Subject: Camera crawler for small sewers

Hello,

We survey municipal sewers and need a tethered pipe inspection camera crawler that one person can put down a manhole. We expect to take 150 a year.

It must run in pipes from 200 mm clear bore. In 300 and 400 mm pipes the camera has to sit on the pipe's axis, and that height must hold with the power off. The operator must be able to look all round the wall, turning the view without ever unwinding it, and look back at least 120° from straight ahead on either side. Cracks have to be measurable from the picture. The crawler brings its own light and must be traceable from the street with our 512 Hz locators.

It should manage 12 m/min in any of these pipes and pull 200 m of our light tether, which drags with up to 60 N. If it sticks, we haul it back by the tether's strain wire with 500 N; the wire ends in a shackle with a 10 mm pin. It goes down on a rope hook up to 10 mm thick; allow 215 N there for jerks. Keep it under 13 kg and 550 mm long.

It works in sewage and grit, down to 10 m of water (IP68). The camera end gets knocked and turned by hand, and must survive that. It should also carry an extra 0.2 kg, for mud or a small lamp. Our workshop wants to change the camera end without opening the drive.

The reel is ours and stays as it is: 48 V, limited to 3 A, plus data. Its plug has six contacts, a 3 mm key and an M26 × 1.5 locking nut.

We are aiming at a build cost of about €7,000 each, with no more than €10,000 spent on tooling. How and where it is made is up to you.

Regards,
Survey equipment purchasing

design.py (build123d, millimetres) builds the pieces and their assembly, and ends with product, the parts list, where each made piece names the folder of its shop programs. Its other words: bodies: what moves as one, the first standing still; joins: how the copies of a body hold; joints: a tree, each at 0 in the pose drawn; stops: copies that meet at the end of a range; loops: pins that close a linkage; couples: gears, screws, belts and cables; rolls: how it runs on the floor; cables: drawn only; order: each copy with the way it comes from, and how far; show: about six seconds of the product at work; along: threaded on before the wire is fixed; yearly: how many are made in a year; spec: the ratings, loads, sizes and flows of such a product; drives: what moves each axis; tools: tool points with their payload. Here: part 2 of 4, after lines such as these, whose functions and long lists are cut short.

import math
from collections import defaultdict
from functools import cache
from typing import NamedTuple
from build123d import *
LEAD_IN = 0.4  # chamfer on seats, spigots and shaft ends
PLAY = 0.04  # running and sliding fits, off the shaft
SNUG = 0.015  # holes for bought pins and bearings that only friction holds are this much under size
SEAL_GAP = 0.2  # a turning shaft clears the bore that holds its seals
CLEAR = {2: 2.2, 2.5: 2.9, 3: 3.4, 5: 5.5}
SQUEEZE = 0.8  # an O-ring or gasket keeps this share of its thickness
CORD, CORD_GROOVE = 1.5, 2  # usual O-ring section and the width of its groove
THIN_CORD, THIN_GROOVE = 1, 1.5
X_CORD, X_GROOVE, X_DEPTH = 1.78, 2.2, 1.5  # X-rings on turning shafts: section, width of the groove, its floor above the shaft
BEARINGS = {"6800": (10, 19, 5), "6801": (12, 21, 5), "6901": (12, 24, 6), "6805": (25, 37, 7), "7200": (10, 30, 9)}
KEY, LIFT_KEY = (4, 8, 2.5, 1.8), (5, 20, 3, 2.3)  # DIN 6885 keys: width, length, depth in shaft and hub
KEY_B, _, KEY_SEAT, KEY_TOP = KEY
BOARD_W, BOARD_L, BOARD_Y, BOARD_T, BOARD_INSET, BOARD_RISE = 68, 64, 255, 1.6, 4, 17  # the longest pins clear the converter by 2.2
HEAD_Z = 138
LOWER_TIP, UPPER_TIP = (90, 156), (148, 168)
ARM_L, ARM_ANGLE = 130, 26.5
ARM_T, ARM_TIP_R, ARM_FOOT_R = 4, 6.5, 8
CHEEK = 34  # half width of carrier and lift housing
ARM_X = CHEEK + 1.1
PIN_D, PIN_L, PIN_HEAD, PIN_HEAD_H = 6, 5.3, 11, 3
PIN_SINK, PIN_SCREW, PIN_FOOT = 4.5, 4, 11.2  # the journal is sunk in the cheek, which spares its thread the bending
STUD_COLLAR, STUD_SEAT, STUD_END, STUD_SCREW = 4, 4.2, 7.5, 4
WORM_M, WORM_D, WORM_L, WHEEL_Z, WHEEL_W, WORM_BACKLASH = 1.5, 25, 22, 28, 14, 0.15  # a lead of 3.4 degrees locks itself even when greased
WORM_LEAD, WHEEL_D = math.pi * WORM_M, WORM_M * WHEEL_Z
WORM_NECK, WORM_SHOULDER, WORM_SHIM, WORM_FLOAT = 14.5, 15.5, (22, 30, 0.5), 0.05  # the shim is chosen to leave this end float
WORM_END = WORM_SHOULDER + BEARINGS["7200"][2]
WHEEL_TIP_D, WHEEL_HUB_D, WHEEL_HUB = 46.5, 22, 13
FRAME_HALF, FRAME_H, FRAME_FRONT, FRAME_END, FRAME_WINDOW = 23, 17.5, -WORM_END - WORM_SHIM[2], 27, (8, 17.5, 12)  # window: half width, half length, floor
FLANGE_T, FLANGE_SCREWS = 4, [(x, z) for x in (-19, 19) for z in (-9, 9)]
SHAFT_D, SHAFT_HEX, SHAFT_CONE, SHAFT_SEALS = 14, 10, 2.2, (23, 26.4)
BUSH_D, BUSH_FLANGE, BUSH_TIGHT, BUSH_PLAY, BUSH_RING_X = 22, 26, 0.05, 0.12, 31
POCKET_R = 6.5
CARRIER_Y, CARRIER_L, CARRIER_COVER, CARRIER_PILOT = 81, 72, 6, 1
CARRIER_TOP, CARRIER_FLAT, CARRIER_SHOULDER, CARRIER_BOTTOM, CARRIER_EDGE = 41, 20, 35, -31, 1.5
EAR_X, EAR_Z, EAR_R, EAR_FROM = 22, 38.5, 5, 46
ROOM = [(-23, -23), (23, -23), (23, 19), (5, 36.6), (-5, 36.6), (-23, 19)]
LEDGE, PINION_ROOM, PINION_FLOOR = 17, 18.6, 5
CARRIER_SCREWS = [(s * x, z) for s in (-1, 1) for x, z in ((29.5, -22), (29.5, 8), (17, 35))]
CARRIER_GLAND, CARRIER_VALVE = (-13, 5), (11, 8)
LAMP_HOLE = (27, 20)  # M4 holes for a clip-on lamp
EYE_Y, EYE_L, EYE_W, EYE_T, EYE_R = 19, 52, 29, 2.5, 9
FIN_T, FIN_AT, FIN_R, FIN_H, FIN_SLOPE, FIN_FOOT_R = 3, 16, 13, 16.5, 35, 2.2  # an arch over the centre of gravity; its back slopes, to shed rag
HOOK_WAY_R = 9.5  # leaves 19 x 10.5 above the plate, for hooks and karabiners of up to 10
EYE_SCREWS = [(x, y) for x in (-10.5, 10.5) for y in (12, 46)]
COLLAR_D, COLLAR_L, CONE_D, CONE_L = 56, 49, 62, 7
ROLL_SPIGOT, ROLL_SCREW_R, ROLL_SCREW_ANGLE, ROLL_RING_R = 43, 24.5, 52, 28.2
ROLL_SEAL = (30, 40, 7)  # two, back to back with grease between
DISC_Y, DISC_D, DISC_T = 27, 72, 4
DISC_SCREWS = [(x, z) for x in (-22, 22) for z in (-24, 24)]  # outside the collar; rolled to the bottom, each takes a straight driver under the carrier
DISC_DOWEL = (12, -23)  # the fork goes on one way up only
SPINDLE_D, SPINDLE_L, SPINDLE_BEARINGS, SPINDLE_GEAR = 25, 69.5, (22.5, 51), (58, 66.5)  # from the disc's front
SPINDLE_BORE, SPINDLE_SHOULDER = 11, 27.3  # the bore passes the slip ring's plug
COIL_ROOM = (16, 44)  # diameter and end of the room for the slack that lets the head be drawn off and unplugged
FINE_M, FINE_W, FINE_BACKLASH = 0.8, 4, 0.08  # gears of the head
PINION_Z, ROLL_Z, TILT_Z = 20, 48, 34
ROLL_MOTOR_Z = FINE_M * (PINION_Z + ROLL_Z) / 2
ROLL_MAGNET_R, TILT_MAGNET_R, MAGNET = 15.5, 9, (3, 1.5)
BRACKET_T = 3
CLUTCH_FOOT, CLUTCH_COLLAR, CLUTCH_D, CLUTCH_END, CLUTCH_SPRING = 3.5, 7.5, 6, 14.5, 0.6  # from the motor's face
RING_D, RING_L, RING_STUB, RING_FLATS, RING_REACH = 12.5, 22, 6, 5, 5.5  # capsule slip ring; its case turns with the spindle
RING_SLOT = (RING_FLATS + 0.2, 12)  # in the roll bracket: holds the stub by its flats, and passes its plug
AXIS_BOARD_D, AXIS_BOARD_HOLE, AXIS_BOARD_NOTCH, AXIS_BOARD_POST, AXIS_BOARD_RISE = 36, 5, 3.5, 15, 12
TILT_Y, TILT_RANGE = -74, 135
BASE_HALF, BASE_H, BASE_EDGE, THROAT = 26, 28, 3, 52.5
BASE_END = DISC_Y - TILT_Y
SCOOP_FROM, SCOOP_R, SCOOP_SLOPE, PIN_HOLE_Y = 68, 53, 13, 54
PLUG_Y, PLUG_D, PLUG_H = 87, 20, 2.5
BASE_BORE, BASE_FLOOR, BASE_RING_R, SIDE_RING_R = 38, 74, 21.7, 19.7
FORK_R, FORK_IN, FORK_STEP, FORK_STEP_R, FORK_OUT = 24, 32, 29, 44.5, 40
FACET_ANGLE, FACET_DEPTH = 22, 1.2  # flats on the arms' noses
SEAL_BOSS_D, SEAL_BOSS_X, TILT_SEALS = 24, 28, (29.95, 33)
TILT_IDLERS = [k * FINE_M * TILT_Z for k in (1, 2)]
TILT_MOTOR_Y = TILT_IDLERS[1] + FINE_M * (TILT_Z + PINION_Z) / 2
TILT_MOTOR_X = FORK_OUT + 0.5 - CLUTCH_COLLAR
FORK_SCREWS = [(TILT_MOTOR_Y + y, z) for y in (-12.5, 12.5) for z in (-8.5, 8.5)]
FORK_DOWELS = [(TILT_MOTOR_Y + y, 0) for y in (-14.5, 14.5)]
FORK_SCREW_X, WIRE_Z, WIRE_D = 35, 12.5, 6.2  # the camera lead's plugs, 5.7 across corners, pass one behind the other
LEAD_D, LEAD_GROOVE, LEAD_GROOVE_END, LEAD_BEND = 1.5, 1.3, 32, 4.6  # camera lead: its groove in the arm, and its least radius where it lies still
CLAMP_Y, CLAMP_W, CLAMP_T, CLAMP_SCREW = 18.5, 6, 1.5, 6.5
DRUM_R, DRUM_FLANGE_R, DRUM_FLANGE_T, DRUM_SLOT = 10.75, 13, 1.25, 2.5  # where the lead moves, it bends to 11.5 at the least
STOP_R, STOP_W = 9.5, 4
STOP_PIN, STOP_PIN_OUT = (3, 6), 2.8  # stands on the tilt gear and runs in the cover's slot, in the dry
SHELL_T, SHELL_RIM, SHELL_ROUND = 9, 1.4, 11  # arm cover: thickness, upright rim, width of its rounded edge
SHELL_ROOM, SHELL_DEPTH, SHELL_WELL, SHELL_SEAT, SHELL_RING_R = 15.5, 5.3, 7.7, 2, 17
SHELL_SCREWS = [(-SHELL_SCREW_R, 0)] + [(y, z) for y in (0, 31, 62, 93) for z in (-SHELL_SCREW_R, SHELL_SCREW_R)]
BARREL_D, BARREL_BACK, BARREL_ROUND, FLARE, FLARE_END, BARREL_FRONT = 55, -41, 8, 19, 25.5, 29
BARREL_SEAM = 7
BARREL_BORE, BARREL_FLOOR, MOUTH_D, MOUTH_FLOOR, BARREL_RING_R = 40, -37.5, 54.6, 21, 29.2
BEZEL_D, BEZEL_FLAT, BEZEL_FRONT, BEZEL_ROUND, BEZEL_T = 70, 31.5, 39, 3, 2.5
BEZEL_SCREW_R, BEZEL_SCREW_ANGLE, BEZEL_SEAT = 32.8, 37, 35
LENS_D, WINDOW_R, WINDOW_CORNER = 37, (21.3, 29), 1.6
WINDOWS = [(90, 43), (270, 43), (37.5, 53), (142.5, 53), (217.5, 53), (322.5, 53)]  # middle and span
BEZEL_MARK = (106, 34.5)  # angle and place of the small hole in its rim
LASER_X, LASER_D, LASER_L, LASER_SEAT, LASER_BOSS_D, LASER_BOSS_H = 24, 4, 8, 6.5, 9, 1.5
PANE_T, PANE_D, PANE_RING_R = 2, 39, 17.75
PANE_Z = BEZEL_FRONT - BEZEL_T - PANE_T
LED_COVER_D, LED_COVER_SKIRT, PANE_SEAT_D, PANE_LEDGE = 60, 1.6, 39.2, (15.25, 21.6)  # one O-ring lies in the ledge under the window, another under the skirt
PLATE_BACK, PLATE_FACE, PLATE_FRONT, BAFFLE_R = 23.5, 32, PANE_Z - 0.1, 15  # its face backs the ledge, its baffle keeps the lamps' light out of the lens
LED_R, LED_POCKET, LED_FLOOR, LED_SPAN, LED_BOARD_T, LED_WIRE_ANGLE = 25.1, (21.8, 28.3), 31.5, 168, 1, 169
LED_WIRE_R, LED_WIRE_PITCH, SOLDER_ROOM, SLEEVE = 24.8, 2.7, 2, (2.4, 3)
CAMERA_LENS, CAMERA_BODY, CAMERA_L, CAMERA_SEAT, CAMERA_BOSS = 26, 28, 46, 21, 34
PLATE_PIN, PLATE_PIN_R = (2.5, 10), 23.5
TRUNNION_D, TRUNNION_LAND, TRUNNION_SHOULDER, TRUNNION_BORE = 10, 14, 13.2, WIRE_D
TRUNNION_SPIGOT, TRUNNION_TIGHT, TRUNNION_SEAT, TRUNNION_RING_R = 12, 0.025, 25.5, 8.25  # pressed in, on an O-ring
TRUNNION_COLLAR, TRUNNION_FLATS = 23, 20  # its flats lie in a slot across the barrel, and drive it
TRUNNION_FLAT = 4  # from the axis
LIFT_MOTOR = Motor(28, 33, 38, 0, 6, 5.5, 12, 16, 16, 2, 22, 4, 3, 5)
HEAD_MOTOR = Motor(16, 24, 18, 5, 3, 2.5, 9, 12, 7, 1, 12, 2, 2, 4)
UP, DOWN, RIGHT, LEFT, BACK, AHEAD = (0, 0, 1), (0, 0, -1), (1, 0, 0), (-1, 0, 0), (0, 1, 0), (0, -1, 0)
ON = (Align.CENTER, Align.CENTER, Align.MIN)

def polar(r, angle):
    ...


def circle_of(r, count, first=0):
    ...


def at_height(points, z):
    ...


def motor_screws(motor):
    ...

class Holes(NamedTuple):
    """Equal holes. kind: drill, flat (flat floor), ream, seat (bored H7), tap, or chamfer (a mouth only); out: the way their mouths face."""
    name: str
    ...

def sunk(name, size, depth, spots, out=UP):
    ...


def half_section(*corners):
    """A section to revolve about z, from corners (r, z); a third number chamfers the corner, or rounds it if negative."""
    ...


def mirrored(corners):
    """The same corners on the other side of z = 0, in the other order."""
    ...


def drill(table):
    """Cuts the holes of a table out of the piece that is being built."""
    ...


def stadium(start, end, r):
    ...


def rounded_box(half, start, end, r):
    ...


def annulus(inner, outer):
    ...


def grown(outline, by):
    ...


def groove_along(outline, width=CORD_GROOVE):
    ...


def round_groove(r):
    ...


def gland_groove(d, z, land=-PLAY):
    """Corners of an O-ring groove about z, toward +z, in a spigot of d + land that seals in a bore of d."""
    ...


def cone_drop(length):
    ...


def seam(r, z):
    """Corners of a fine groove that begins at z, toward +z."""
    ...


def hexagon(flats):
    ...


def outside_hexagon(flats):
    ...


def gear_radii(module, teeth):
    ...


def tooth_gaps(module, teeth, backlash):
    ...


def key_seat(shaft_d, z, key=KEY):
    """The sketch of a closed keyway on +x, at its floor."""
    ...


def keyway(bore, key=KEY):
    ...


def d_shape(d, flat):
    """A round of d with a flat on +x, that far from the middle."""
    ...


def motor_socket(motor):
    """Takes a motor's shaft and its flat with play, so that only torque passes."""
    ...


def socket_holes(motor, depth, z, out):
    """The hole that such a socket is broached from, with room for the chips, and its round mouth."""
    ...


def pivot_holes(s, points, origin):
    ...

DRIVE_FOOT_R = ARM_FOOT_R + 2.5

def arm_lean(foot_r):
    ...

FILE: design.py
FLANGE_HOLES = [
    Holes("motor boss", "drill", LIFT_MOTOR.boss + 0.2, FLANGE_T, [(0, 0, FLANGE_T)], through=True),
    sunk("motor screws", 3, FLANGE_T, at_height(motor_screws(LIFT_MOTOR), FLANGE_T)),
    Holes("screws", "drill", CLEAR[3], FLANGE_T, at_height(FLANGE_SCREWS, FLANGE_T), through=True),
]


def flange_outline():
    return rounded_box(FRAME_HALF, 0.5 - FRAME_H, FRAME_H - 0.5, 2)


def make_motor_flange():
    with BuildPart() as flange:
        extrude(flange_outline(), amount=FLANGE_T)
        drill(FLANGE_HOLES)
    return flange.part


WORM_ROOT, WORM_TIP = WORM_D / 2 - 1.25 * WORM_M, WORM_D / 2 + WORM_M
WORM_SOCKET = LIFT_MOTOR.reach - FLANGE_T - WORM_SHIM[2] + 0.5
WORM_HOLES = socket_holes(LIFT_MOTOR, WORM_SOCKET, -WORM_END, DOWN)


def worm_gap(r):
    """Width of the thread's groove at radius r."""
    return WORM_LEAD / 2 + WORM_BACKLASH + 2 * (r - WORM_D / 2) * math.tan(math.radians(20))


def worm_section():
    journal, neck = BEARINGS["7200"][0] / 2, WORM_NECK / 2
    rear = [(WORM_TIP, WORM_L / 2, 2), (neck, WORM_L / 2), (neck, WORM_SHOULDER), (journal, WORM_SHOULDER), (journal, WORM_END, LEAD_IN), (0, WORM_END)]
    return half_section(*mirrored(rear), *rear)


def make_worm():
    outer = WORM_TIP + 0.15
    with BuildPart() as turn:
        with BuildLine() as path:
            Helix(WORM_LEAD, WORM_LEAD, WORM_D / 2)
        with BuildSketch(Plane.XZ):
            Polygon((WORM_ROOT, -worm_gap(WORM_ROOT) / 2), (outer, -worm_gap(outer) / 2), (outer, worm_gap(outer) / 2), (WORM_ROOT, worm_gap(WORM_ROOT) / 2), align=None)
        sweep(path=path.line, is_frenet=True)
    with BuildPart() as worm:
        revolve(worm_section(), Axis.Z)
        for k in range(-3, 3):
            add(Pos(0, 0, k * WORM_LEAD) * turn.part, mode=Mode.SUBTRACT)
        drill(WORM_HOLES)
        extrude(Pos(0, 0, -WORM_END) * motor_socket(LIFT_MOTOR), amount=WORM_SOCKET, dir=UP, mode=Mode.SUBTRACT)
    return worm.part


SHAFT_END = ARM_X + ARM_T - 0.3
LIFT_SHAFT_HOLES = [Holes("arm screw", "tap", 5, 10, [(0, 0, s * SHAFT_END)], (0, 0, s)) for s in (1, -1)]
SHAFT_HEX_TURN = 90 - ARM_ANGLE  # the key stands upright, the hexagons' corners lie along the arms


def lift_shaft_section():
    r, tip = SHAFT_D / 2, SHAFT_D / 2 - cone_drop(SHAFT_CONE)
    right = [(r, ARM_X - SHAFT_CONE), (tip, ARM_X), (tip, SHAFT_END, 1.1), (0, SHAFT_END)]
    return half_section(*mirrored(right), *right)


def make_lift_shaft():
    with BuildPart() as shaft:
        revolve(lift_shaft_section(), Axis.Z)
        for s in (1, -1):
            extrude(Pos(0, 0, s * ARM_X) * Rot(0, 0, SHAFT_HEX_TURN) * outside_hexagon(SHAFT_HEX - PLAY), amount=ARM_T, dir=(0, 0, s), mode=Mode.SUBTRACT)
        extrude(key_seat(SHAFT_D, 0, LIFT_KEY), amount=LIFT_KEY[0], mode=Mode.SUBTRACT)
        drill(LIFT_SHAFT_HOLES)
    return shaft.part


BUSH_END, BUSH_FACE, BUSH_BORE = WHEEL_HUB + 0.1, ARM_X - 0.1, SHAFT_D + BUSH_PLAY


def shaft_bush_section():
    r, bore, floor = (BUSH_D + BUSH_TIGHT) / 2, BUSH_BORE / 2, SHAFT_D / 2 + X_DEPTH
    grooves = [corner for x in SHAFT_SEALS[::-1] for corner in ((bore, x + X_GROOVE / 2), (floor, x + X_GROOVE / 2), (floor, x - X_GROOVE / 2), (bore, x - X_GROOVE / 2))]
    return half_section((bore, BUSH_END, LEAD_IN), (r, BUSH_END, 0.8), *gland_groove(BUSH_D, BUSH_RING_X, BUSH_TIGHT), (r, CHEEK), (BUSH_FLANGE / 2, CHEEK),
                        (BUSH_FLANGE / 2, BUSH_FACE), (bore, BUSH_FACE), *grooves)


def make_shaft_bush():
    """Bearing and seal carrier of the lift shaft. It goes on from outside, after shaft and key, and keeps steel and aluminium apart"""
    with BuildPart() as bush:
        revolve(shaft_bush_section(), Axis.Z)
    return bush.part


def arm_outline(foot_r):
    foot, tip = (polar(r, 90 - arm_lean(foot_r)) for r in (foot_r, ARM_TIP_R))
    with BuildSketch() as outline:
        with BuildLine():
            ThreePointArc(foot, (-foot_r, 0), (foot[0], -foot[1]))
            ThreePointArc((ARM_L + tip[0], tip[1]), (ARM_L + ARM_TIP_R, 0), (ARM_L + tip[0], -tip[1]))
            for s in (1, -1):
                Line((foot[0], s * foot[1]), (ARM_L + tip[0], s * tip[1]))
        make_face()
    return outline.sketch


GUIDE_ARM_HOLES = [Holes("bush seats", "ream", PIN_D + 2, ARM_T, [(0, 0, ARM_T), (ARM_L, 0, ARM_T)], through=True)]
DRIVE_ARM_HOLES = [Holes("bush seat", "ream", PIN_D + 2, ARM_T, [(ARM_L, 0, ARM_T)], through=True)]


def make_guide_arm():
    with BuildPart() as arm:
        extrude(arm_outline(ARM_FOOT_R), amount=ARM_T)
        drill(GUIDE_ARM_HOLES)
    return arm.part


def make_drive_arm():
    with BuildPart() as arm:
        extrude(arm_outline(DRIVE_FOOT_R), amount=ARM_T)
        extrude(hexagon(SHAFT_HEX), amount=ARM_T, mode=Mode.SUBTRACT)
        drill(DRIVE_ARM_HOLES)
    return arm.part


PIN_RELIEF = 1.3


def pin_foot():
    r, screw, neck = (PIN_D - PLAY) / 2, PIN_SCREW / 2, -PIN_SINK - PIN_RELIEF
    return [(0, -PIN_FOOT), (screw, -PIN_FOOT, 0.5), (screw, neck), (screw - 0.5, neck), (screw - 0.5, -PIN_SINK), (r, -PIN_SINK), (r, PIN_L)]


def pivot_pin_section():
    return half_section(*pin_foot(), (PIN_HEAD / 2, PIN_L), (PIN_HEAD / 2, PIN_L + PIN_HEAD_H, -1.5), (0, PIN_L + PIN_HEAD_H))


def make_pivot_pin():
    with BuildPart() as pin:
        revolve(pivot_pin_section(), Axis.Z)
        with Locations((0, 0, PIN_L + PIN_HEAD_H - 1.3)):
            Box(2 * PIN_HEAD, 1.5, PIN_HEAD_H, align=ON, mode=Mode.SUBTRACT)  # screwdriver slot
    return pin.part


STUD_SHOULDER, STUD_D, STUD_FLATS = PIN_L + STUD_COLLAR + STUD_SEAT, 12, 10
STUD_RUN_OUT = 1.1  # the thread runs out inside the thick washer, which the plain shank centres on the shoulder; the nut's 1.5 N m puts 140 MPa on it


def strut_stud_section():
    r, top, end = (PIN_D - PLAY) / 2, PIN_L + STUD_COLLAR, STUD_SHOULDER + STUD_END
    return half_section(*pin_foot(), (STUD_D / 2, PIN_L, LEAD_IN), (STUD_D / 2, top, LEAD_IN), (r, top), (r, STUD_SHOULDER),
                        (STUD_SCREW / 2, STUD_SHOULDER), (STUD_SCREW / 2, end, 0.5), (0, end))


def make_strut_stud():
    with BuildPart() as stud:
        revolve(strut_stud_section(), Axis.Z)
        with Locations(*[(0, s * STUD_FLATS, PIN_L) for s in (1, -1)]):
            Box(STUD_D, STUD_FLATS, STUD_COLLAR, align=ON, mode=Mode.SUBTRACT)  # spanner flats
    return stud.part


# ---------------------------------------------------------------- carrier and roll joint

ROLL_SCREWS = circle_of(ROLL_SCREW_R, 2, ROLL_SCREW_ANGLE) + circle_of(ROLL_SCREW_R, 2, -ROLL_SCREW_ANGLE)
LAMP_HOLE_Z = CARRIER_SHOULDER + 0.8
CARRIER_HOLES = [
    Holes("housing pilot", "seat", ROLL_SPIGOT, LEDGE, [(0, 0, 0)], AHEAD, True, ROLL_SPIGOT + 0.8),
    Holes("housing screws", "drill", CLEAR[3], LEDGE, [(x, 0, z) for x, z in ROLL_SCREWS], AHEAD, True),
    Holes("pinion room", "flat", PINION_ROOM, LEDGE - PINION_FLOOR, [(0, LEDGE, ROLL_MOTOR_Z)], BACK),
    Holes("cover screws", "tap", 3, 6.3, [(x, CARRIER_L, z) for x, z in CARRIER_SCREWS], BACK),
    Holes("eye screws", "tap", 3, 6.3, [(x, EYE_Y + y, CARRIER_TOP) for x, y in EYE_SCREWS]),
    Holes("lamp spot faces", "flat", 7, CARRIER_TOP - LAMP_HOLE_Z, [(s * LAMP_HOLE[0], LAMP_HOLE[1], CARRIER_TOP) for s in (1, -1)]),
    Holes("lamp screws", "tap", 4, 7, [(s * LAMP_HOLE[0], LAMP_HOLE[1], LAMP_HOLE_Z) for s in (1, -1)]),
    *[h for s in (1, -1) for h in pivot_holes(s, (LOWER_TIP, UPPER_TIP), (CARRIER_Y, HEAD_Z))],
]


def carrier_outline(ears):
    right = [(CHEEK - 8, CARRIER_BOTTOM), (CHEEK, CARRIER_BOTTOM + 4), (CHEEK, CARRIER_SHOULDER), (CARRIER_FLAT, CARRIER_TOP)]
    with BuildSketch() as outline:
        Polygon(*right, *[(-x, z) for x, z in right[::-1]], align=None)
        fillet(outline.vertices(), 4)
        if ears:
            with Locations((EAR_X, EAR_Z), (-EAR_X, EAR_Z)):
                Circle(EAR_R)
            feet = [v for v in outline.vertices() if v.Y > CARRIER_SHOULDER and abs(math.dist((abs(v.X), v.Y), (EAR_X, EAR_Z)) - EAR_R) < 0.01]
            fillet([v for v in feet if abs(v.X) < EAR_X - 3] + [min((v for v in feet if v.X * s > EAR_X), key=lambda v: v.Y) for s in (1, -1)], POCKET_R)
    return outline.sketch


def carrier_room():
    with BuildSketch() as room:
        Polygon(*ROOM, align=None)
        fillet(room.vertices(), POCKET_R)
    return room.sketch


def carrier_seal_line():
    return grown(carrier_room(), 2.2)


def make_carrier():
    with BuildPart() as carrier:
        extrude(Plane.XZ * carrier_outline(False), amount=CARRIER_L, dir=BACK)
        chamfer(carrier.edges().group_by(Axis.Y)[0], CARRIER_EDGE)
        extrude(Plane.XZ.offset(-EAR_FROM) * carrier_outline(True), amount=CARRIER_L - EAR_FROM, dir=BACK)
        extrude(Plane.XZ.offset(-LEDGE) * carrier_room(), amount=CARRIER_L, dir=BACK, mode=Mode.SUBTRACT)
        extrude(Plane.XZ * round_groove(ROLL_RING_R - 0.5), amount=CORD * SQUEEZE, dir=BACK, mode=Mode.SUBTRACT)
        extrude(Plane.XZ.offset(-CARRIER_L) * groove_along(carrier_seal_line()), amount=CORD * SQUEEZE, dir=AHEAD, mode=Mode.SUBTRACT)
        drill(CARRIER_HOLES)
    return carrier.part


CARRIER_COVER_HOLES = [
    Holes("screws", "drill", CLEAR[3], CARRIER_COVER, at_height(CARRIER_SCREWS, -CARRIER_COVER), DOWN, True),
    Holes("screw heads", "flat", 6, 3.5, at_height(CARRIER_SCREWS, -CARRIER_COVER), DOWN),
    Holes("cable gland", "tap", 12, CARRIER_COVER + CARRIER_PILOT, [(*CARRIER_GLAND, -CARRIER_COVER)], DOWN, True, fine=1.5),
    Holes("fill valve", "tap", 8, CARRIER_COVER + CARRIER_PILOT, [(*CARRIER_VALVE, -CARRIER_COVER)], DOWN, True, fine=1),
]


def make_carrier_cover():
    with BuildPart() as cover:
        extrude(carrier_outline(True), amount=CARRIER_COVER, dir=DOWN)
        extrude(grown(carrier_room(), -0.1), amount=CARRIER_PILOT, dir=UP)
        drill(CARRIER_COVER_HOLES)
    return cover.part


EYE_HOLES = [sunk("screws", 3, EYE_T, at_height(EYE_SCREWS, EYE_T))]


def eye_outline():
    with BuildSketch() as plate:
        Rectangle(EYE_W, EYE_L, align=(Align.CENTER, Align.MIN))
        fillet(plate.vertices().group_by(Axis.Y)[0], EYE_R)
        fillet(plate.vertices().group_by(Axis.Y)[-1], 3)
    return plate.sketch


def fin_outline():
    """Seen from the side, with the plate under it."""
    middle = (FIN_AT, FIN_H - FIN_R)
    back, up = polar(FIN_R, 90 - FIN_SLOPE)
    shoulder = (middle[0] + back, middle[1] + up)
    tail = shoulder[0] + (shoulder[1] - EYE_T) / math.tan(math.radians(FIN_SLOPE))
    with BuildSketch(Plane.YZ) as fin:
        with BuildLine():
            front = (FIN_AT - math.sqrt(FIN_R**2 - (middle[1] - EYE_T) ** 2), EYE_T)
            Polyline(front, (0, EYE_T), (0, 0), (EYE_L, 0), (EYE_L, EYE_T), (tail, EYE_T), shoulder)
            ThreePointArc(shoulder, (FIN_AT, FIN_H), front)
        make_face()
        with Locations(middle):
            Circle(HOOK_WAY_R, mode=Mode.SUBTRACT)
        Rectangle(EYE_L, EYE_T, align=Align.MIN)
        fillet([v for v in fin.vertices() if abs(v.Y - EYE_T) < 0.01 and 0.01 < v.X < EYE_L - 0.01], FIN_FOOT_R)
    return fin.sketch


def make_lowering_eye():
    with BuildPart() as eye:
        extrude(eye_outline(), amount=EYE_T)
        extrude(fin_outline(), amount=FIN_T / 2, both=True)
        drill(EYE_HOLES)
    return eye.part


HOUSING_HOLES = [Holes("screws", "tap", 3, 6.5, at_height(ROLL_SCREWS, 0))]


def from_disc(z):
    """A place along the spindle, measured from the carrier's front face."""
    return z + DISC_Y - CARRIER_Y


def roll_housing_section():
    seat, width = (BEARINGS["6805"][1] - SNUG) / 2, BEARINGS["6805"][2]
    front, rear, spigot = from_disc(SPINDLE_BEARINGS[0]) + width, from_disc(SPINDLE_BEARINGS[1]), (ROLL_SPIGOT - PLAY) / 2
    seal = 2 * ROLL_SEAL[2] + 0.3 - COLLAR_L
    return half_section((ROLL_SEAL[1] / 2, -COLLAR_L, 0.6), (COLLAR_D / 2, -COLLAR_L, 0.8), *seam(COLLAR_D / 2, -CONE_L - 1.5), (COLLAR_D / 2, -CONE_L), (CONE_D / 2, -1),
                        (CONE_D / 2, 0), (spigot, 0), (spigot, 4, LEAD_IN), (seat, 4, LEAD_IN),
                        (seat, rear), (17, rear), (17, front), (seat, front), (seat, seal, LEAD_IN), (ROLL_SEAL[1] / 2, seal))


def make_roll_housing():
    with BuildPart() as housing:
        revolve(roll_housing_section(), Axis.Z)
        drill(HOUSING_HOLES)
    return housing.part


ROLL_CLIP = (23.9, 1.3)  # groove for DIN 471 25 x 1.2
SPINDLE_KEY, RING_SEAT = sum(SPINDLE_GEAR) / 2, SPINDLE_L - RING_L
SPINDLE_TRACK = (DISC_T + 1, SPINDLE_BEARINGS[0] - 3.2)
SPINDLE_HOLES = [
    Holes("screws", "drill", CLEAR[3], DISC_T, at_height(DISC_SCREWS, DISC_T), through=True),
    Holes("dowel", "drill", 3.1, DISC_T, [(-DISC_DOWEL[0], DISC_DOWEL[1], 0)], DOWN, True, 3.7),
    Holes("gas way", "drill", 2.5, (SPINDLE_D - COIL_ROOM[0]) / 2 + 0.5, [(SPINDLE_D / 2, 0, sum(SPINDLE_BEARINGS) / 2)], RIGHT, True),  # from the carrier past the slip ring to fork and camera
    Holes("slip ring's set screw", "tap", 3, (SPINDLE_D - RING_D) / 2 + 0.5, [(-SPINDLE_D / 2, 0, SPINDLE_KEY)], LEFT, True),
]


def spindle_section():
    r, pilot, clip, track, seat = SPINDLE_D / 2, (BASE_BORE - PLAY) / 2, SPINDLE_GEAR[1], ROLL_SEAL[0] / 2, (RING_D + 0.1) / 2
    return half_section((COIL_ROOM[0] / 2, -3, 1), (pilot, -3, LEAD_IN), (pilot, 0), (DISC_D / 2, 0, 0.5), (DISC_D / 2, DISC_T, 0.5), (track - 0.3, DISC_T), (track - 0.3, SPINDLE_TRACK[0]),
                        *[(track, z) for z in SPINDLE_TRACK], (SPINDLE_SHOULDER / 2, SPINDLE_BEARINGS[0]), (r, SPINDLE_BEARINGS[0]),
                        (r, clip), (ROLL_CLIP[0] / 2, clip), (ROLL_CLIP[0] / 2, clip + ROLL_CLIP[1]), (r, clip + ROLL_CLIP[1]), (r, SPINDLE_L, LEAD_IN),
                        (seat, SPINDLE_L, LEAD_IN), (seat, RING_SEAT), (SPINDLE_BORE / 2, RING_SEAT), (SPINDLE_BORE / 2, COIL_ROOM[1]), (COIL_ROOM[0] / 2, COIL_ROOM[1]))


def make_spindle():
    with BuildPart() as spindle:
        revolve(spindle_section(), Axis.Z)
        extrude(key_seat(SPINDLE_D, SPINDLE_KEY), amount=KEY_B, mode=Mode.SUBTRACT)
        drill(SPINDLE_HOLES)
    return spindle.part


ROLL_GEAR_HOLES = [Holes("index magnet", "flat", MAGNET[0] + 0.1, MAGNET[1], [(0, -ROLL_MAGNET_R, FINE_W)])]
ROLL_HUB = SPINDLE_GEAR[1] - SPINDLE_GEAR[0] - FINE_W


def roll_gear_section():
    bore, tip = (SPINDLE_D + PLAY / 2) / 2, gear_radii(FINE_M, ROLL_Z)[1]
    return half_section((bore, -ROLL_HUB, LEAD_IN), (15.8, -ROLL_HUB, 1.4), (15.8, 0), (tip, 0), (tip, FINE_W), (bore, FINE_W))


def make_roll_gear():
    with BuildPart() as gear:
        revolve(roll_gear_section(), Axis.Z)
        extrude(tooth_gaps(FINE_M, ROLL_Z, FINE_BACKLASH), amount=FINE_W, mode=Mode.SUBTRACT)
        extrude(keyway(SPINDLE_D), amount=2 * FINE_W, both=True, mode=Mode.SUBTRACT)
        drill(ROLL_GEAR_HOLES)
    return gear.part


AXIS_POSTS = circle_of(AXIS_BOARD_POST, 2)
BRACKET_WIRE, GROMMET = (7, -15.5), (3, 5, 8, 1.5)  # bore, hole, flanges; thickness of the panel and of each flange
BRACKET_HOLES = [
    Holes("motor pilot", "ream", HEAD_MOTOR.boss + PLAY, BRACKET_T, [(0, ROLL_MOTOR_Z, BRACKET_T)], through=True),
    sunk("motor screws", 2, BRACKET_T, [(x, ROLL_MOTOR_Z + z, BRACKET_T) for x, z in motor_screws(HEAD_MOTOR)]),
    Holes("screws", "drill", CLEAR[3], BRACKET_T, at_height(ROLL_SCREWS, BRACKET_T), through=True),
    Holes("grommet", "drill", GROMMET[1], BRACKET_T, [(*BRACKET_WIRE, BRACKET_T)], through=True),
    Holes("grommet's flange", "flat", GROMMET[2] + 0.5, BRACKET_T - GROMMET[3], [(*BRACKET_WIRE, BRACKET_T)]),
    Holes("standoffs", "tap", 2.5, BRACKET_T, at_height(AXIS_POSTS, BRACKET_T), through=True),
]


def bracket_outline():
    return grown(carrier_room(), -0.15)


def ring_slot():
    return rounded_box(RING_SLOT[0] / 2, -RING_SLOT[1] / 2, RING_SLOT[1] / 2, 2.1)


def make_roll_bracket():
    with BuildPart() as bracket:
        extrude(bracket_outline(), amount=BRACKET_T)
        extrude(ring_slot(), amount=BRACKET_T, mode=Mode.SUBTRACT)
        drill(BRACKET_HOLES)
    return bracket.part


CLUTCH_SHOULDER = CLUTCH_COLLAR + FINE_W - 0.3
CLUTCH_FLAT = HEAD_MOTOR.flat - HEAD_MOTOR.shaft / 2


def clutch_bore():
    return d_shape(HEAD_MOTOR.shaft + PLAY, CLUTCH_FLAT + PLAY / 2)


def clutch_hub_section():
    bore, r = CLUTCH_FLAT, (CLUTCH_D - PLAY) / 2
    return half_section((bore, CLUTCH_FOOT), (6, CLUTCH_FOOT, LEAD_IN), (6, CLUTCH_COLLAR), (r, CLUTCH_COLLAR), (r, CLUTCH_SHOULDER), (2.6, CLUTCH_SHOULDER),
                        (2.6, CLUTCH_SHOULDER + 0.8), (r, CLUTCH_SHOULDER + 0.8), (r, CLUTCH_END, 0.3), (bore, CLUTCH_END))


def make_clutch_hub():
    """The disc spring presses the pinion on this collar with 280 N: it slips at about 0.45 N m, four times its running torque"""
    with BuildPart() as hub:
        revolve(clutch_hub_section(), Axis.Z)
        extrude(clutch_bore(), amount=CLUTCH_END, dir=UP, mode=Mode.SUBTRACT)
    return hub.part

def pinion_section():
    tip = gear_radii(FINE_M, PINION_Z)[1]
    return half_section((CLUTCH_D / 2, 0, 0.3), (tip, 0), (tip, FINE_W), (CLUTCH_D / 2, FINE_W))


def make_pinion():
    with BuildPart() as pinion:
        revolve(pinion_section(), Axis.Z)
        extrude(tooth_gaps(FINE_M, PINION_Z, FINE_BACKLASH), amount=FINE_W, mode=Mode.SUBTRACT)
    return pinion.part


def axis_board_outline():
    with BuildSketch() as outline:
        add(annulus(AXIS_BOARD_HOLE / 2, AXIS_BOARD_D / 2))
        with Locations(*circle_of(AXIS_BOARD_D / 2, 2, 90)):
            Circle(AXIS_BOARD_NOTCH, mode=Mode.SUBTRACT)  # for the leads
    return outline.sketch


def make_axis_board():
    with BuildPart() as board:
        with BuildSketch():
            add(axis_board_outline())
            with Locations(*AXIS_POSTS):
                Circle(1.35, mode=Mode.SUBTRACT)
        extrude(amount=BOARD_T)
    return board.part


# ---------------------------------------------------------------- fork

PLUG_SEAT = BASE_H - PLUG_H
BASE_HOLES = [
    Holes("board room", "seat", BASE_BORE, BASE_END - BASE_FLOOR, [(0, BASE_END, 0)], BACK, mouth=BASE_BORE + 0.8),
    Holes("disc screws", "tap", 3, 7, [(x, BASE_END, z) for x, z in DISC_SCREWS], BACK),
    Holes("disc dowel", "ream", 3 - SNUG, 4.5, [(DISC_DOWEL[0], BASE_END, DISC_DOWEL[1])], BACK),
    Holes("standoffs", "tap", 2.5, 5, [(0, BASE_FLOOR, z) for z in (-AXIS_BOARD_POST, AXIS_BOARD_POST)], BACK),
    Holes("motor room", "drill", HEAD_MOTOR.d + 1, 2 * BASE_HALF, [(BASE_HALF, TILT_MOTOR_Y, 0)], RIGHT, True),
    Holes("plug recess", "flat", PLUG_D + 0.5, PLUG_H, [(0, PLUG_Y, BASE_H)]),
    Holes("plug seal", "seat", 11.4, CORD * SQUEEZE, [(0, PLUG_Y, PLUG_SEAT)]),
    Holes("fill port", "tap", 8, PLUG_SEAT - 18.2, [(0, PLUG_Y, PLUG_SEAT)], through=True, fine=1),
    Holes("upright mark", "flat", 2.5, 7, [(0, PIN_HOLE_Y, BASE_H)]),
    *[h for s in (1, -1) for h in (
        Holes("arm screws", "tap", 3, 5.8, [(s * BASE_HALF, y, z) for y, z in FORK_SCREWS], (s, 0, 0)),
        Holes("dowels", "ream", 3 - SNUG, 4, [(s * BASE_HALF, y, z) for y, z in FORK_DOWELS], (s, 0, 0)),
        Holes("wire way", "drill", WIRE_D, 17, [(s * BASE_HALF, TILT_MOTOR_Y + 1, s * WIRE_Z)], (s, 0, 0)))],
]


def scoop_plane(s):
    """Square to the axis of the hollow in the base's upper (1) or lower (-1) lip."""
    normal, down = polar(SCOOP_R, 90 + SCOOP_SLOPE), polar(1, 180 + SCOOP_SLOPE)
    return Plane((0, SCOOP_FROM + normal[0], s * (BASE_H + normal[1])), RIGHT, (0, down[0], s * down[1]))


def make_fork_base():
    with BuildPart() as base:
        with Locations((0, BASE_END, 0)):
            Box(2 * BASE_HALF, BASE_END - FORK_STEP_R - 1, 2 * BASE_H, align=(Align.CENTER, Align.MAX, Align.CENTER))
        fillet(base.edges().filter_by(Axis.Y), BASE_EDGE)
        Cylinder(THROAT, 4 * BASE_HALF, rotation=(0, 90, 0), mode=Mode.SUBTRACT)
        for s in (1, -1):
            with BuildSketch(scoop_plane(s)):
                Circle(SCOOP_R)
            extrude(amount=BASE_H, both=True, mode=Mode.SUBTRACT)
            extrude(Plane.YZ.offset(s * BASE_HALF) * Pos(TILT_MOTOR_Y, 0) * round_groove(SIDE_RING_R), amount=CORD * SQUEEZE, dir=(-s, 0, 0), mode=Mode.SUBTRACT)
        extrude(Plane.XZ.offset(-BASE_END) * round_groove(BASE_RING_R), amount=CORD * SQUEEZE, dir=AHEAD, mode=Mode.SUBTRACT)
        drill(BASE_HOLES)
    return base.part


def fill_plug_section():
    return half_section((0, -6), (4, -6, 0.7), (4, -1.6), (3.3, -1.6), (3.3, 0), (PLUG_D / 2, 0), (PLUG_D / 2, PLUG_H, 0.6), (0, PLUG_H))


FILL_PLUG_HOLES = [Holes("pin spanner", "flat", 2.5, 1.5, at_height(circle_of(6.5, 2), PLUG_H))]


def make_fill_plug():
    with BuildPart() as plug:
        revolve(fill_plug_section(), Axis.Z)
        drill(FILL_PLUG_HOLES)
    return plug.part


def fork_outline(inset=0):
    r = FORK_R - inset
    with BuildSketch() as outline:
        with BuildLine():
            Polyline((0, -r), (BASE_END - inset, -r), (BASE_END - inset, r), (0, r))
            ThreePointArc((0, r), (-r, 0), (0, -r))
        make_face()
    return outline.sketch


def nose_facets():
    with BuildSketch() as facets:
        for angle in (180 - FACET_ANGLE, 180 + FACET_ANGLE):
            with Locations(Pos(*polar(FORK_R - FACET_DEPTH, angle)) * Rot(0, 0, angle)):
                Rectangle(FORK_R, FORK_R, align=(Align.MIN, Align.CENTER))
    return facets.sketch


TRUNNION_BEARING = FORK_OUT - BEARINGS["6800"][2]
MOTOR_WALL = TILT_MOTOR_X + BRACKET_T
CLAMP_SCREWS = [(CLAMP_Y, s * CLAMP_SCREW) for s in (1, -1)]
FORK_HOLES = [
    Holes("seal bore", "seat", TRUNNION_LAND + SEAL_GAP, FORK_OUT - SEAL_BOSS_X, [(0, 0, FORK_OUT)], through=True),
    Holes("seal bore's lead-in", "chamfer", TRUNNION_LAND + SEAL_GAP, 1, [(0, 0, SEAL_BOSS_X)], DOWN, True, TRUNNION_LAND + SEAL_GAP + 0.6),
    Holes("bearing seat", "seat", BEARINGS["6800"][1] - SNUG, BEARINGS["6800"][2], [(0, 0, FORK_OUT)], mouth=19.8),
    Holes("clutch room", "flat", 19, FORK_OUT - MOTOR_WALL, [(TILT_MOTOR_Y, 0, FORK_OUT)]),
    Holes("motor pilot", "ream", HEAD_MOTOR.boss + PLAY, BRACKET_T, [(TILT_MOTOR_Y, 0, MOTOR_WALL)], through=True),
    sunk("motor screws", 2, BRACKET_T, [(TILT_MOTOR_Y + y, z, MOTOR_WALL) for y, z in motor_screws(HEAD_MOTOR)]),
    Holes("idler pins", "ream", 3 - SNUG, 3.5, [(y, 0, FORK_OUT) for y in TILT_IDLERS]),
    Holes("screws", "drill", CLEAR[3], FORK_OUT - BASE_HALF, at_height(FORK_SCREWS, FORK_OUT), through=True),
    Holes("screw heads", "flat", 6, FORK_OUT - FORK_SCREW_X, at_height(FORK_SCREWS, FORK_OUT)),
    Holes("wire way", "drill", WIRE_D, FORK_OUT - BASE_HALF, [(TILT_MOTOR_Y + 1, WIRE_Z, FORK_OUT)], through=True),
    Holes("cover and clamp screws", "tap", 2, 5.1, at_height(SHELL_SCREWS + CLAMP_SCREWS, FORK_OUT)),
    Holes("motor recess", "flat", HEAD_MOTOR.d + 1, TILT_MOTOR_X - BASE_HALF, [(TILT_MOTOR_Y, 0, BASE_HALF)], DOWN),
    Holes("dowels", "ream", 3 + PLAY, 4.3, at_height(FORK_DOWELS, BASE_HALF), DOWN),
]
WIRE_NOTCH = 5  # opens the wire way into the clutch room
CHANNEL = (TILT_IDLERS[1] - 4, TILT_MOTOR_Y + 4, 6.5, SHELL_ROOM + 0.3, 2)  # for the index switch and wires: from, to, low, high, depth
SEAL_GROOVE_D = TRUNNION_LAND + 2 * X_DEPTH
STOP_ARC = TILT_RANGE - 1  # the pin meets the slot's end 3 degrees further on


def stop_slot():
    with BuildSketch() as slot:
        with BuildLine() as path:
            CenterArc((0, 0), STOP_R, 180 - STOP_ARC, 2 * STOP_ARC)
        SlotArc(path.wire(), STOP_W)
    return slot.sketch


def wire_channel():
    with BuildSketch(Plane.XY.offset(FORK_OUT)) as channel:
        with Locations((CHANNEL[0], CHANNEL[2])):
            RectangleRounded(CHANNEL[1] - CHANNEL[0], CHANNEL[3] - CHANNEL[2], 2.2, align=Align.MIN)
    return channel.sketch


def lead_track():
    """From the wire channel round the trunnion, and back along the other side."""
    with BuildLine() as track:
        Line((CHANNEL[0] + 2, WIRE_Z), (0, WIRE_Z))
        CenterArc((0, 0), WIRE_Z, 90, 180)
        Line((0, -WIRE_Z), (LEAD_GROOVE_END, -WIRE_Z))
    return track.wire()


def groove_for_lead(track):
    with BuildSketch() as groove:
        make_face(track.offset_2d(LEAD_D / 2).edges())
    return groove.sketch


def make_fork_arm():
    """One arm serves both sides, turned over."""
    with BuildPart() as arm:
        extrude(Pos(0, 0, BASE_HALF) * (fork_outline() - nose_facets()), amount=FORK_OUT - BASE_HALF, dir=UP)
        Cylinder(THROAT, FORK_STEP, align=ON, mode=Mode.SUBTRACT)
        Cylinder(FORK_STEP_R, FORK_IN, align=ON, mode=Mode.SUBTRACT)
        with Locations((0, 0, SEAL_BOSS_X)):
            Cylinder(SEAL_BOSS_D / 2, FORK_IN - SEAL_BOSS_X, align=ON)
        with Locations(*[(0, 0, x) for x in TILT_SEALS]):
            Cylinder(SEAL_GROOVE_D / 2, X_GROOVE, mode=Mode.SUBTRACT)
        extrude(wire_channel(), amount=-CHANNEL[4], mode=Mode.SUBTRACT)
        extrude(Pos(TILT_MOTOR_Y + 1, 0, MOTOR_WALL) * Rot(0, 0, 90) * stadium(0, WIRE_Z, WIRE_NOTCH / 2), amount=FORK_OUT, mode=Mode.SUBTRACT)
        extrude(Pos(0, 0, FORK_OUT) * groove_for_lead(lead_track()), amount=LEAD_GROOVE, dir=DOWN, mode=Mode.SUBTRACT)
        drill(FORK_HOLES)
    return arm.part


def clamp_outline():
    with BuildSketch() as outline:
        with Locations((CLAMP_Y, 0)):
            RectangleRounded(CLAMP_W, 2 * SHELL_ROOM - 1, 1)
        with Locations(*CLAMP_SCREWS):
            Circle(CLEAR[2] / 2, mode=Mode.SUBTRACT)
    return outline.sketch


def make_cable_clamp():
    """Presses the camera lead 0.2 into both legs of its groove"""
    with BuildPart() as clamp:
        extrude(clamp_outline(), amount=CLAMP_T)
    return clamp.part


SHELL_HOLES = [
    Holes("screws", "drill", CLEAR[2], SHELL_SEAT, at_height(SHELL_SCREWS, SHELL_SEAT), through=True),
    Holes("screw heads", "flat", 4.2, SHELL_T - SHELL_SEAT, at_height(SHELL_SCREWS, SHELL_T)),
    Holes("clutch well", "flat", 20, SHELL_WELL, [(TILT_MOTOR_Y, 0, 0)], DOWN),
    Holes("trunnion well", "flat", 17, SHELL_WELL, [(0, 0, 0)], DOWN),
]
SHELL_ARC = (SHELL_ROUND**2 + (SHELL_T - SHELL_RIM) ** 2) / 2 / (SHELL_T - SHELL_RIM)  # radius of the rounded edge, which runs out into the flat


def shell_room():
    return stadium(0, TILT_MOTOR_Y, SHELL_ROOM)


def shell_seal_line():
    with BuildSketch() as line:
        add(fork_outline(FORK_R - SHELL_RING_R))
        fillet(line.vertices().group_by(Axis.X)[-1], 5)
    return line.sketch


def shell_section(start, end):
    """From start, where the cover is flat, to its rim at end."""
    with BuildSketch() as section:
        with BuildLine():
            Polyline((end - SHELL_ROUND, SHELL_T), (start, SHELL_T), (start, 0), (end, 0), (end, SHELL_RIM))
            RadiusArc((end - SHELL_ROUND, SHELL_T), (end, SHELL_RIM), SHELL_ARC)
        make_face()
    return section.sketch


def make_arm_cover():
    with BuildPart() as cover:
        extrude(Plane.YZ * shell_section(0, FORK_R), amount=BASE_END, dir=RIGHT)
        mirror(about=Plane.XZ)
        extrude(Plane.XZ * shell_section(0, BASE_END), amount=2 * FORK_R, both=True, mode=Mode.INTERSECT)
        revolve(Plane.YZ * shell_section(0, FORK_R), Axis.Z, 180)
        extrude(nose_facets(), amount=SHELL_T, mode=Mode.SUBTRACT)
        extrude(shell_room(), amount=SHELL_DEPTH, mode=Mode.SUBTRACT)
        extrude(stop_slot(), amount=SHELL_WELL, dir=UP, mode=Mode.SUBTRACT)
        extrude(groove_along(shell_seal_line(), THIN_GROOVE), amount=THIN_CORD * SQUEEZE, dir=UP, mode=Mode.SUBTRACT)
        drill(SHELL_HOLES)
    return cover.part


TILT_TIP = gear_radii(FINE_M, TILT_Z)[1]
TILT_HUB = 0.5
TILT_IDLER_HOLES = [Holes("index magnet", "flat", MAGNET[0] + 0.1, MAGNET[1], [(0, TILT_MAGNET_R, 0)], DOWN)]
TILT_GEAR_HOLES = [Holes("stop pin", "ream", STOP_PIN[0] - SNUG, FINE_W, [(-STOP_R, 0, FINE_W)], through=True)]
TILT_PILOT = 2 * TRUNNION_FLAT


def tilt_gear_section():
    return half_section((TILT_PILOT / 2, -TILT_HUB), (6.4, -TILT_HUB), (6.4, 0), (TILT_TIP, 0), (TILT_TIP, FINE_W), (TILT_PILOT / 2, FINE_W))


def make_tilt_gear():
    with BuildPart() as gear:
        revolve(tilt_gear_section(), Axis.Z)
        extrude(tooth_gaps(FINE_M, TILT_Z, FINE_BACKLASH), amount=FINE_W, mode=Mode.SUBTRACT)
        extrude(d_shape(TRUNNION_D + PLAY, TRUNNION_FLAT + PLAY / 2), amount=FINE_W, both=True, mode=Mode.SUBTRACT)
        drill(TILT_GEAR_HOLES)
    return gear.part


def tilt_idler_section():
    bore = (3 + PLAY) / 2
    return half_section((bore, -0.4), (3.5, -0.4), (3.5, 0), (TILT_TIP, 0), (TILT_TIP, FINE_W), (3.5, FINE_W), (3.5, FINE_W + 0.6), (bore, FINE_W + 0.6))


def make_tilt_idler():
    with BuildPart() as gear:
        revolve(tilt_idler_section(), Axis.Z)
        extrude(tooth_gaps(FINE_M, TILT_Z, FINE_BACKLASH), amount=FINE_W, mode=Mode.SUBTRACT)
        drill(TILT_IDLER_HOLES)
    return gear.part


DRUM_ENTRY = 270 - math.degrees(math.asin(LEAD_BEND / (DRUM_R + LEAD_D / 2 - LEAD_BEND)))  # looking straight ahead, 138 degrees of lead are wound on


def drum_track():
    """From the trunnion's slot out to the rim."""
    reach = DRUM_R + LEAD_D / 2
    turn = (0, -math.sqrt((reach - LEAD_BEND) ** 2 - LEAD_BEND**2))
    with BuildLine() as track:
        Line((0, 0), turn)
        TangentArc(turn, polar(reach - 0.1, DRUM_ENTRY), tangent=(0, -1))
    return track.wire()


def drum_section():
    return half_section((TILT_PILOT / 2, -TILT_HUB), (6.4, -TILT_HUB), (6.4, 0), (DRUM_FLANGE_R, 0), (DRUM_FLANGE_R, DRUM_FLANGE_T), (DRUM_R, DRUM_FLANGE_T),
                        (DRUM_R, FINE_W, 0.3), (TILT_PILOT / 2, FINE_W))


def make_cable_drum():
    """Turns with the camera and grips its lead in the groove. It winds 27 on or off, which a loop behind it gives by rolling"""
    with BuildPart() as drum:
        revolve(drum_section(), Axis.Z)
        extrude(d_shape(TRUNNION_D + PLAY, TRUNNION_FLAT + PLAY / 2), amount=FINE_W, both=True, mode=Mode.SUBTRACT)
        extrude(Pos(0, 0, DRUM_FLANGE_T) * groove_for_lead(drum_track()), amount=FINE_W, dir=UP, mode=Mode.SUBTRACT)
    return drum.part


# ---------------------------------------------------------------- camera

BEZEL_SCREWS = [polar(BEZEL_SCREW_R, a) for a in (BEZEL_SCREW_ANGLE, 180 - BEZEL_SCREW_ANGLE, 180 + BEZEL_SCREW_ANGLE, -BEZEL_SCREW_ANGLE)]
BARREL_HOLES = [
    Holes("bezel screws", "tap", 2, 6.5, at_height(BEZEL_SCREWS, BARREL_FRONT), through=True),
    Holes("dowel", "ream", PLATE_PIN[0] - SNUG, 3, [(0, PLATE_PIN_R, MOUTH_FLOOR)]),
    Holes("trunnion seats", "ream", TRUNNION_SPIGOT, 2 * TRUNNION_SEAT, [(TRUNNION_SEAT, 0, 0)], RIGHT, True, TRUNNION_SPIGOT + 0.6),  # both in one pass
    Holes("left seat's lead-in", "chamfer", TRUNNION_SPIGOT, 1, [(-TRUNNION_SEAT, 0, 0)], LEFT, True, TRUNNION_SPIGOT + 0.6),
]


def barrel_section():
    return half_section((0, BARREL_BACK), (BARREL_D / 2, BARREL_BACK, -BARREL_ROUND), *seam(BARREL_D / 2, BARREL_SEAM), (BARREL_D / 2, FLARE, -6), (BEZEL_D / 2, FLARE_END, -2),
                        (BEZEL_D / 2, BARREL_FRONT), (MOUTH_D / 2, BARREL_FRONT, 0.2), (MOUTH_D / 2, MOUTH_FLOOR), (BARREL_BORE / 2, MOUTH_FLOOR, 1), (BARREL_BORE / 2, BARREL_FLOOR), (0, BARREL_FLOOR))


def side_flats():
    """Lets the lamp ring swing between the arms."""
    with BuildSketch() as flats:
        with Locations(*[(s * (BEZEL_FLAT + 5), 0) for s in (1, -1)]):
            Rectangle(10, BEZEL_D)
    return flats.sketch


def collar_slot():
    with BuildSketch(Plane.YZ) as slot:
        Rectangle(BARREL_D, TRUNNION_FLATS + PLAY)
    return slot.sketch


def make_barrel():
    with BuildPart() as barrel:
        revolve(barrel_section(), Axis.Z)
        extrude(side_flats(), amount=BARREL_FRONT, mode=Mode.SUBTRACT)
        extrude(Pos(0, 0, BARREL_FRONT) * round_groove(BARREL_RING_R), amount=CORD * SQUEEZE, dir=DOWN, mode=Mode.SUBTRACT)
        for s in (1, -1):
            extrude(Pos(s * TRUNNION_SEAT, 0, 0) * collar_slot(), amount=BARREL_D / 2, dir=(s, 0, 0), mode=Mode.SUBTRACT)
            extrude(Plane.YZ.offset(s * TRUNNION_SEAT) * round_groove(TRUNNION_RING_R), amount=CORD * SQUEEZE, dir=(-s, 0, 0), mode=Mode.SUBTRACT)
        drill(BARREL_HOLES)
    return barrel.part


TILT_CLIP = (9.6, 1.1)  # groove for DIN 471 10 x 1
COLLAR_X = SEAL_BOSS_X - 0.5
TRUNNION_TRACK = (COLLAR_X + 0.8, TRUNNION_BEARING - 1.1)
CLIP_X = FORK_OUT + TILT_HUB + FINE_W
TRUNNION_END = CLIP_X + TILT_CLIP[1] + 0.9
LEAD_SLOT_X = FORK_OUT + DRUM_FLANGE_T  # floor of the lead's slot, below the drum's groove


def trunnion_section(bore=0):
    r, spigot, land, start, clip, end = TRUNNION_D / 2, (TRUNNION_SPIGOT + TRUNNION_TIGHT) / 2, TRUNNION_LAND / 2, BARREL_BORE / 2, CLIP_X, TRUNNION_END
    inside = [(bore / 2, end, 0.3), (bore / 2, start, 0.8)] if bore else [(0, end), (0, start)]
    return half_section((spigot, start, LEAD_IN), (spigot, TRUNNION_SEAT), (TRUNNION_COLLAR / 2, TRUNNION_SEAT), (TRUNNION_COLLAR / 2, COLLAR_X, 0.3), (land - 0.2, COLLAR_X),
                        (land - 0.2, TRUNNION_TRACK[0]), *[(land, x) for x in TRUNNION_TRACK], (TRUNNION_SHOULDER / 2, TRUNNION_BEARING), (r, TRUNNION_BEARING),
                        (r, clip), (TILT_CLIP[0] / 2, clip), (TILT_CLIP[0] / 2, clip + TILT_CLIP[1]), (r, clip + TILT_CLIP[1]), (r, end, 0.3), *inside)


def collar_flats():
    with BuildSketch() as flats:
        with Locations(*[(s * (TRUNNION_FLATS + 5) / 2, 0) for s in (1, -1)]):
            Rectangle(5, TRUNNION_COLLAR)
    return flats.sketch


def make_drive_trunnion(bore=0):
    with BuildPart() as trunnion:
        revolve(trunnion_section(bore), Axis.Z)
        with Locations((TRUNNION_FLAT, 0, FORK_OUT)):
            Box(TRUNNION_D, TRUNNION_D, TRUNNION_D, align=(Align.MIN, Align.CENTER, Align.MIN), mode=Mode.SUBTRACT)
        extrude(collar_flats(), amount=COLLAR_X, mode=Mode.SUBTRACT)
    return trunnion.part


def make_cable_trunnion():
    """The drive trunnion, bored, with a slot from which the lead goes into the drum"""
    with BuildPart() as trunnion:
        add(make_drive_trunnion(TRUNNION_BORE))
        with Locations((0, 0, LEAD_SLOT_X)):
            Box(DRUM_SLOT, TRUNNION_D, TRUNNION_D, align=(Align.CENTER, Align.MAX, Align.MIN), mode=Mode.SUBTRACT)
    return trunnion.part


BEZEL_HOLES = [
    Holes("screws", "drill", CLEAR[2], BEZEL_SEAT - BARREL_FRONT, at_height(BEZEL_SCREWS, BEZEL_SEAT), through=True),
    Holes("laser ports", "drill", 3, BEZEL_T + LASER_BOSS_H, at_height(circle_of(LASER_X, 2), BEZEL_FRONT + LASER_BOSS_H), through=True, mouth=4.5),
    Holes("mark", "drill", 2, 1.5, [(*polar(BEZEL_D / 2, BEZEL_MARK[0]), BEZEL_MARK[1])], (*polar(1, BEZEL_MARK[0]), 0)),
]


def bezel_section():
    recess, inner = LED_COVER_D / 2 + 0.1, BEZEL_FRONT - BEZEL_T
    return half_section((recess, BARREL_FRONT, LEAD_IN), (BEZEL_D / 2, BARREL_FRONT), (BEZEL_D / 2, BEZEL_FRONT, -BEZEL_ROUND), (LENS_D / 2, BEZEL_FRONT, 0.5), (LENS_D / 2, inner), (recess, inner))


def sector(radii, middle, span, corner):
    with BuildSketch() as shape:
        add(annulus(*radii))
        Polygon((0, 0), *[polar(2 * radii[1], middle + span * k / 4) for k in range(-2, 3)], align=None, mode=Mode.INTERSECT)
        fillet([v for v in shape.vertices() if abs(abs((math.degrees(math.atan2(v.Y, v.X)) - middle + 180) % 360 - 180) - span / 2) < 0.01], corner)
    return shape.sketch


def bezel_windows():
    with BuildSketch() as windows:
        for middle, span in WINDOWS:
            add(sector(WINDOW_R, middle, span, WINDOW_CORNER))
    return windows.sketch


def bezel_notches():
    """For the screws' heads."""
    with BuildSketch() as notches:
        for x, y in BEZEL_SCREWS:
            SlotCenterPoint((x * 1.1, y * 1.1), (x, y), 4)
    return notches.sketch


def laser_bosses():
    with BuildSketch() as bosses:
        with Locations(*circle_of(LASER_X, 2)):
            Circle(LASER_BOSS_D / 2)
    return bosses.sketch


def make_bezel():
    with BuildPart() as bezel:
        revolve(bezel_section(), Axis.Z)
        extrude(Pos(0, 0, BEZEL_FRONT) * laser_bosses(), amount=LASER_BOSS_H)
        chamfer(bezel.edges().group_by(Axis.Z)[-1], LEAD_IN)
        extrude(side_flats(), amount=BEZEL_FRONT, mode=Mode.SUBTRACT)
        for cut in (bezel_windows(), bezel_notches()):
            extrude(Pos(0, 0, BEZEL_SEAT) * cut, amount=BEZEL_FRONT - BEZEL_SEAT, dir=UP, mode=Mode.SUBTRACT)
        drill(BEZEL_HOLES)
    return bezel.part


CAMERA_SCREW_Z, PLATE_PILOT = (PLATE_BACK + BARREL_FRONT) / 2, (MOUTH_D - PLAY) / 2
LED_WIRES = [polar(LED_WIRE_R, LED_WIRE_ANGLE + a) for a in (0, 180)]
PLATE_HOLES = [
    Holes("laser seats", "ream", LASER_D + PLAY / 2, LASER_SEAT, at_height(circle_of(LASER_X, 2), PLATE_BACK), DOWN),  # each laser is turned until the two beams lie parallel, then glued
    Holes("beams", "drill", 2.5, LED_FLOOR - PLATE_BACK, at_height(circle_of(LASER_X, 2), PLATE_BACK), DOWN, True),
    Holes("lamp wires", "drill", SLEEVE[1] + 0.1, LED_FLOOR - PLATE_BACK, at_height(LED_WIRES, PLATE_BACK), DOWN, True),
    Holes("room for solder", "flat", 5.8, SOLDER_ROOM, at_height(LED_WIRES, LED_FLOOR)),
    Holes("dowel", "drill", PLATE_PIN[0] + 0.1, LED_FLOOR - PLATE_BACK, [(0, PLATE_PIN_R, PLATE_BACK)], DOWN, True),
    *[h for a in (225, 315) for h in (
        Holes("way for a set screw", "drill", 3.2, PLATE_PILOT - CAMERA_BOSS / 2, [(*polar(PLATE_PILOT, a), CAMERA_SCREW_Z)], (*polar(1, a), 0)),
        Holes("set screw", "tap", 3, 4.5, [(*polar(CAMERA_BOSS / 2, a), CAMERA_SCREW_Z)], (*polar(1, a), 0), True))],
]


def lamp_plate_section():
    bore, (ridge, rim) = (CAMERA_LENS + PLAY) / 2, LED_POCKET
    return half_section((bore, CAMERA_SEAT, LEAD_IN), (CAMERA_BOSS / 2, CAMERA_SEAT, LEAD_IN), (CAMERA_BOSS / 2, PLATE_BACK), (PLATE_PILOT, PLATE_BACK, LEAD_IN), (PLATE_PILOT, BARREL_FRONT),
                        (rim, BARREL_FRONT), (rim, LED_FLOOR), (ridge, LED_FLOOR), (ridge, PLATE_FACE), (BAFFLE_R, PLATE_FACE), (BAFFLE_R, PLATE_FRONT, LEAD_IN), (bore, PLATE_FRONT, 1))


def make_lamp_plate():
    with BuildPart() as plate:
        revolve(lamp_plate_section(), Axis.Z)
        drill(PLATE_HOLES)
    return plate.part


def led_board_outline():
    return sector((LED_POCKET[0] + 0.2, LED_POCKET[1] - 0.2), 90, LED_SPAN, 0.6)


def make_led_board():
    with BuildPart() as board:
        extrude(led_board_outline(), amount=LED_BOARD_T, dir=UP)
    return board.part


def flat_ring(inner, outer, thickness):
    with BuildPart() as ring:
        extrude(annulus(inner, outer), amount=thickness)
    return ring.part


def led_cover_section():
    outer, top = LED_COVER_D / 2, PANE_Z + PANE_T
    return half_section((outer - LED_COVER_SKIRT, BARREL_FRONT), (outer, BARREL_FRONT), (outer, top, 0.3), (PANE_SEAT_D / 2, top, LEAD_IN), (PANE_SEAT_D / 2, PANE_Z), (PANE_LEDGE[0], PANE_Z),
                        (PANE_LEDGE[0], PLATE_FACE), (outer - LED_COVER_SKIRT, PLATE_FACE))


def lamp_room():
    return annulus(PANE_LEDGE[1], LED_COVER_D / 2 - LED_COVER_SKIRT)


def make_led_cover():
    """A clear cup. The bezel stands it on the barrel's O-ring, and the window on the O-ring in its ledge; only machined sizes decide their squeeze."""
    with BuildPart() as cover:
        revolve(led_cover_section(), Axis.Z)
        extrude(Pos(0, 0, PLATE_FACE) * lamp_room(), amount=PANE_Z - PLATE_FACE, dir=UP, mode=Mode.SUBTRACT)
        extrude(Pos(0, 0, PANE_Z) * round_groove(PANE_RING_R), amount=CORD * SQUEEZE, dir=DOWN, mode=Mode.SUBTRACT)
    return cover.part


# ---------------------------------------------------------------- bought parts

HEX_KEY = {2: 1.5, 2.5: 2, 3: 2.5, 5: 4, 6: 5}
CAP_HEAD = {2: 3.8, 3: 5.5}
BUTTON_HEAD = {2.5: (4.7, 1.4), 3: (5.7, 1.65), 5: (9.5, 2.75), 6: (10.5, 3.3)}
WHEEL_WASHER, ARM_WASHER, STRUT_WASHER = (6.1, 18, 1.4), (5.1, 16, 1.2), (4.3, 12, 1.6)
ARM_BUSH = (PIN_D, PIN_D + 2, 4, 12)
GLAND_THREAD, GLAND_H, GLAND_TRUMPET, CABLE_D = 8, 19, 3, 4
STANDOFF_THREAD = {2.5: 4, 3: 5}
VALVE_THREAD, BRICK_FOOT, SENSOR = 8, 3, (4, 6, 1.5)
ANGLE_MAGNET, CAMERA_FRONT, LASER_Z = (WHEEL_HUB_D + 0.1, 28, 3), 33.8, PLATE_BACK + LASER_SEAT + 0.3 - LASER_L


def turned(*corners):
    with BuildPart() as part:
        revolve(half_section(*corners), Axis.Z)
    return part.part


def socket_screw(section, top, key, depth):
    with BuildPart() as screw:
        revolve(section, Axis.Z)
        extrude(Pos(0, 0, top) * hexagon(key), amount=depth, dir=DOWN, mode=Mode.SUBTRACT)
    return screw.part
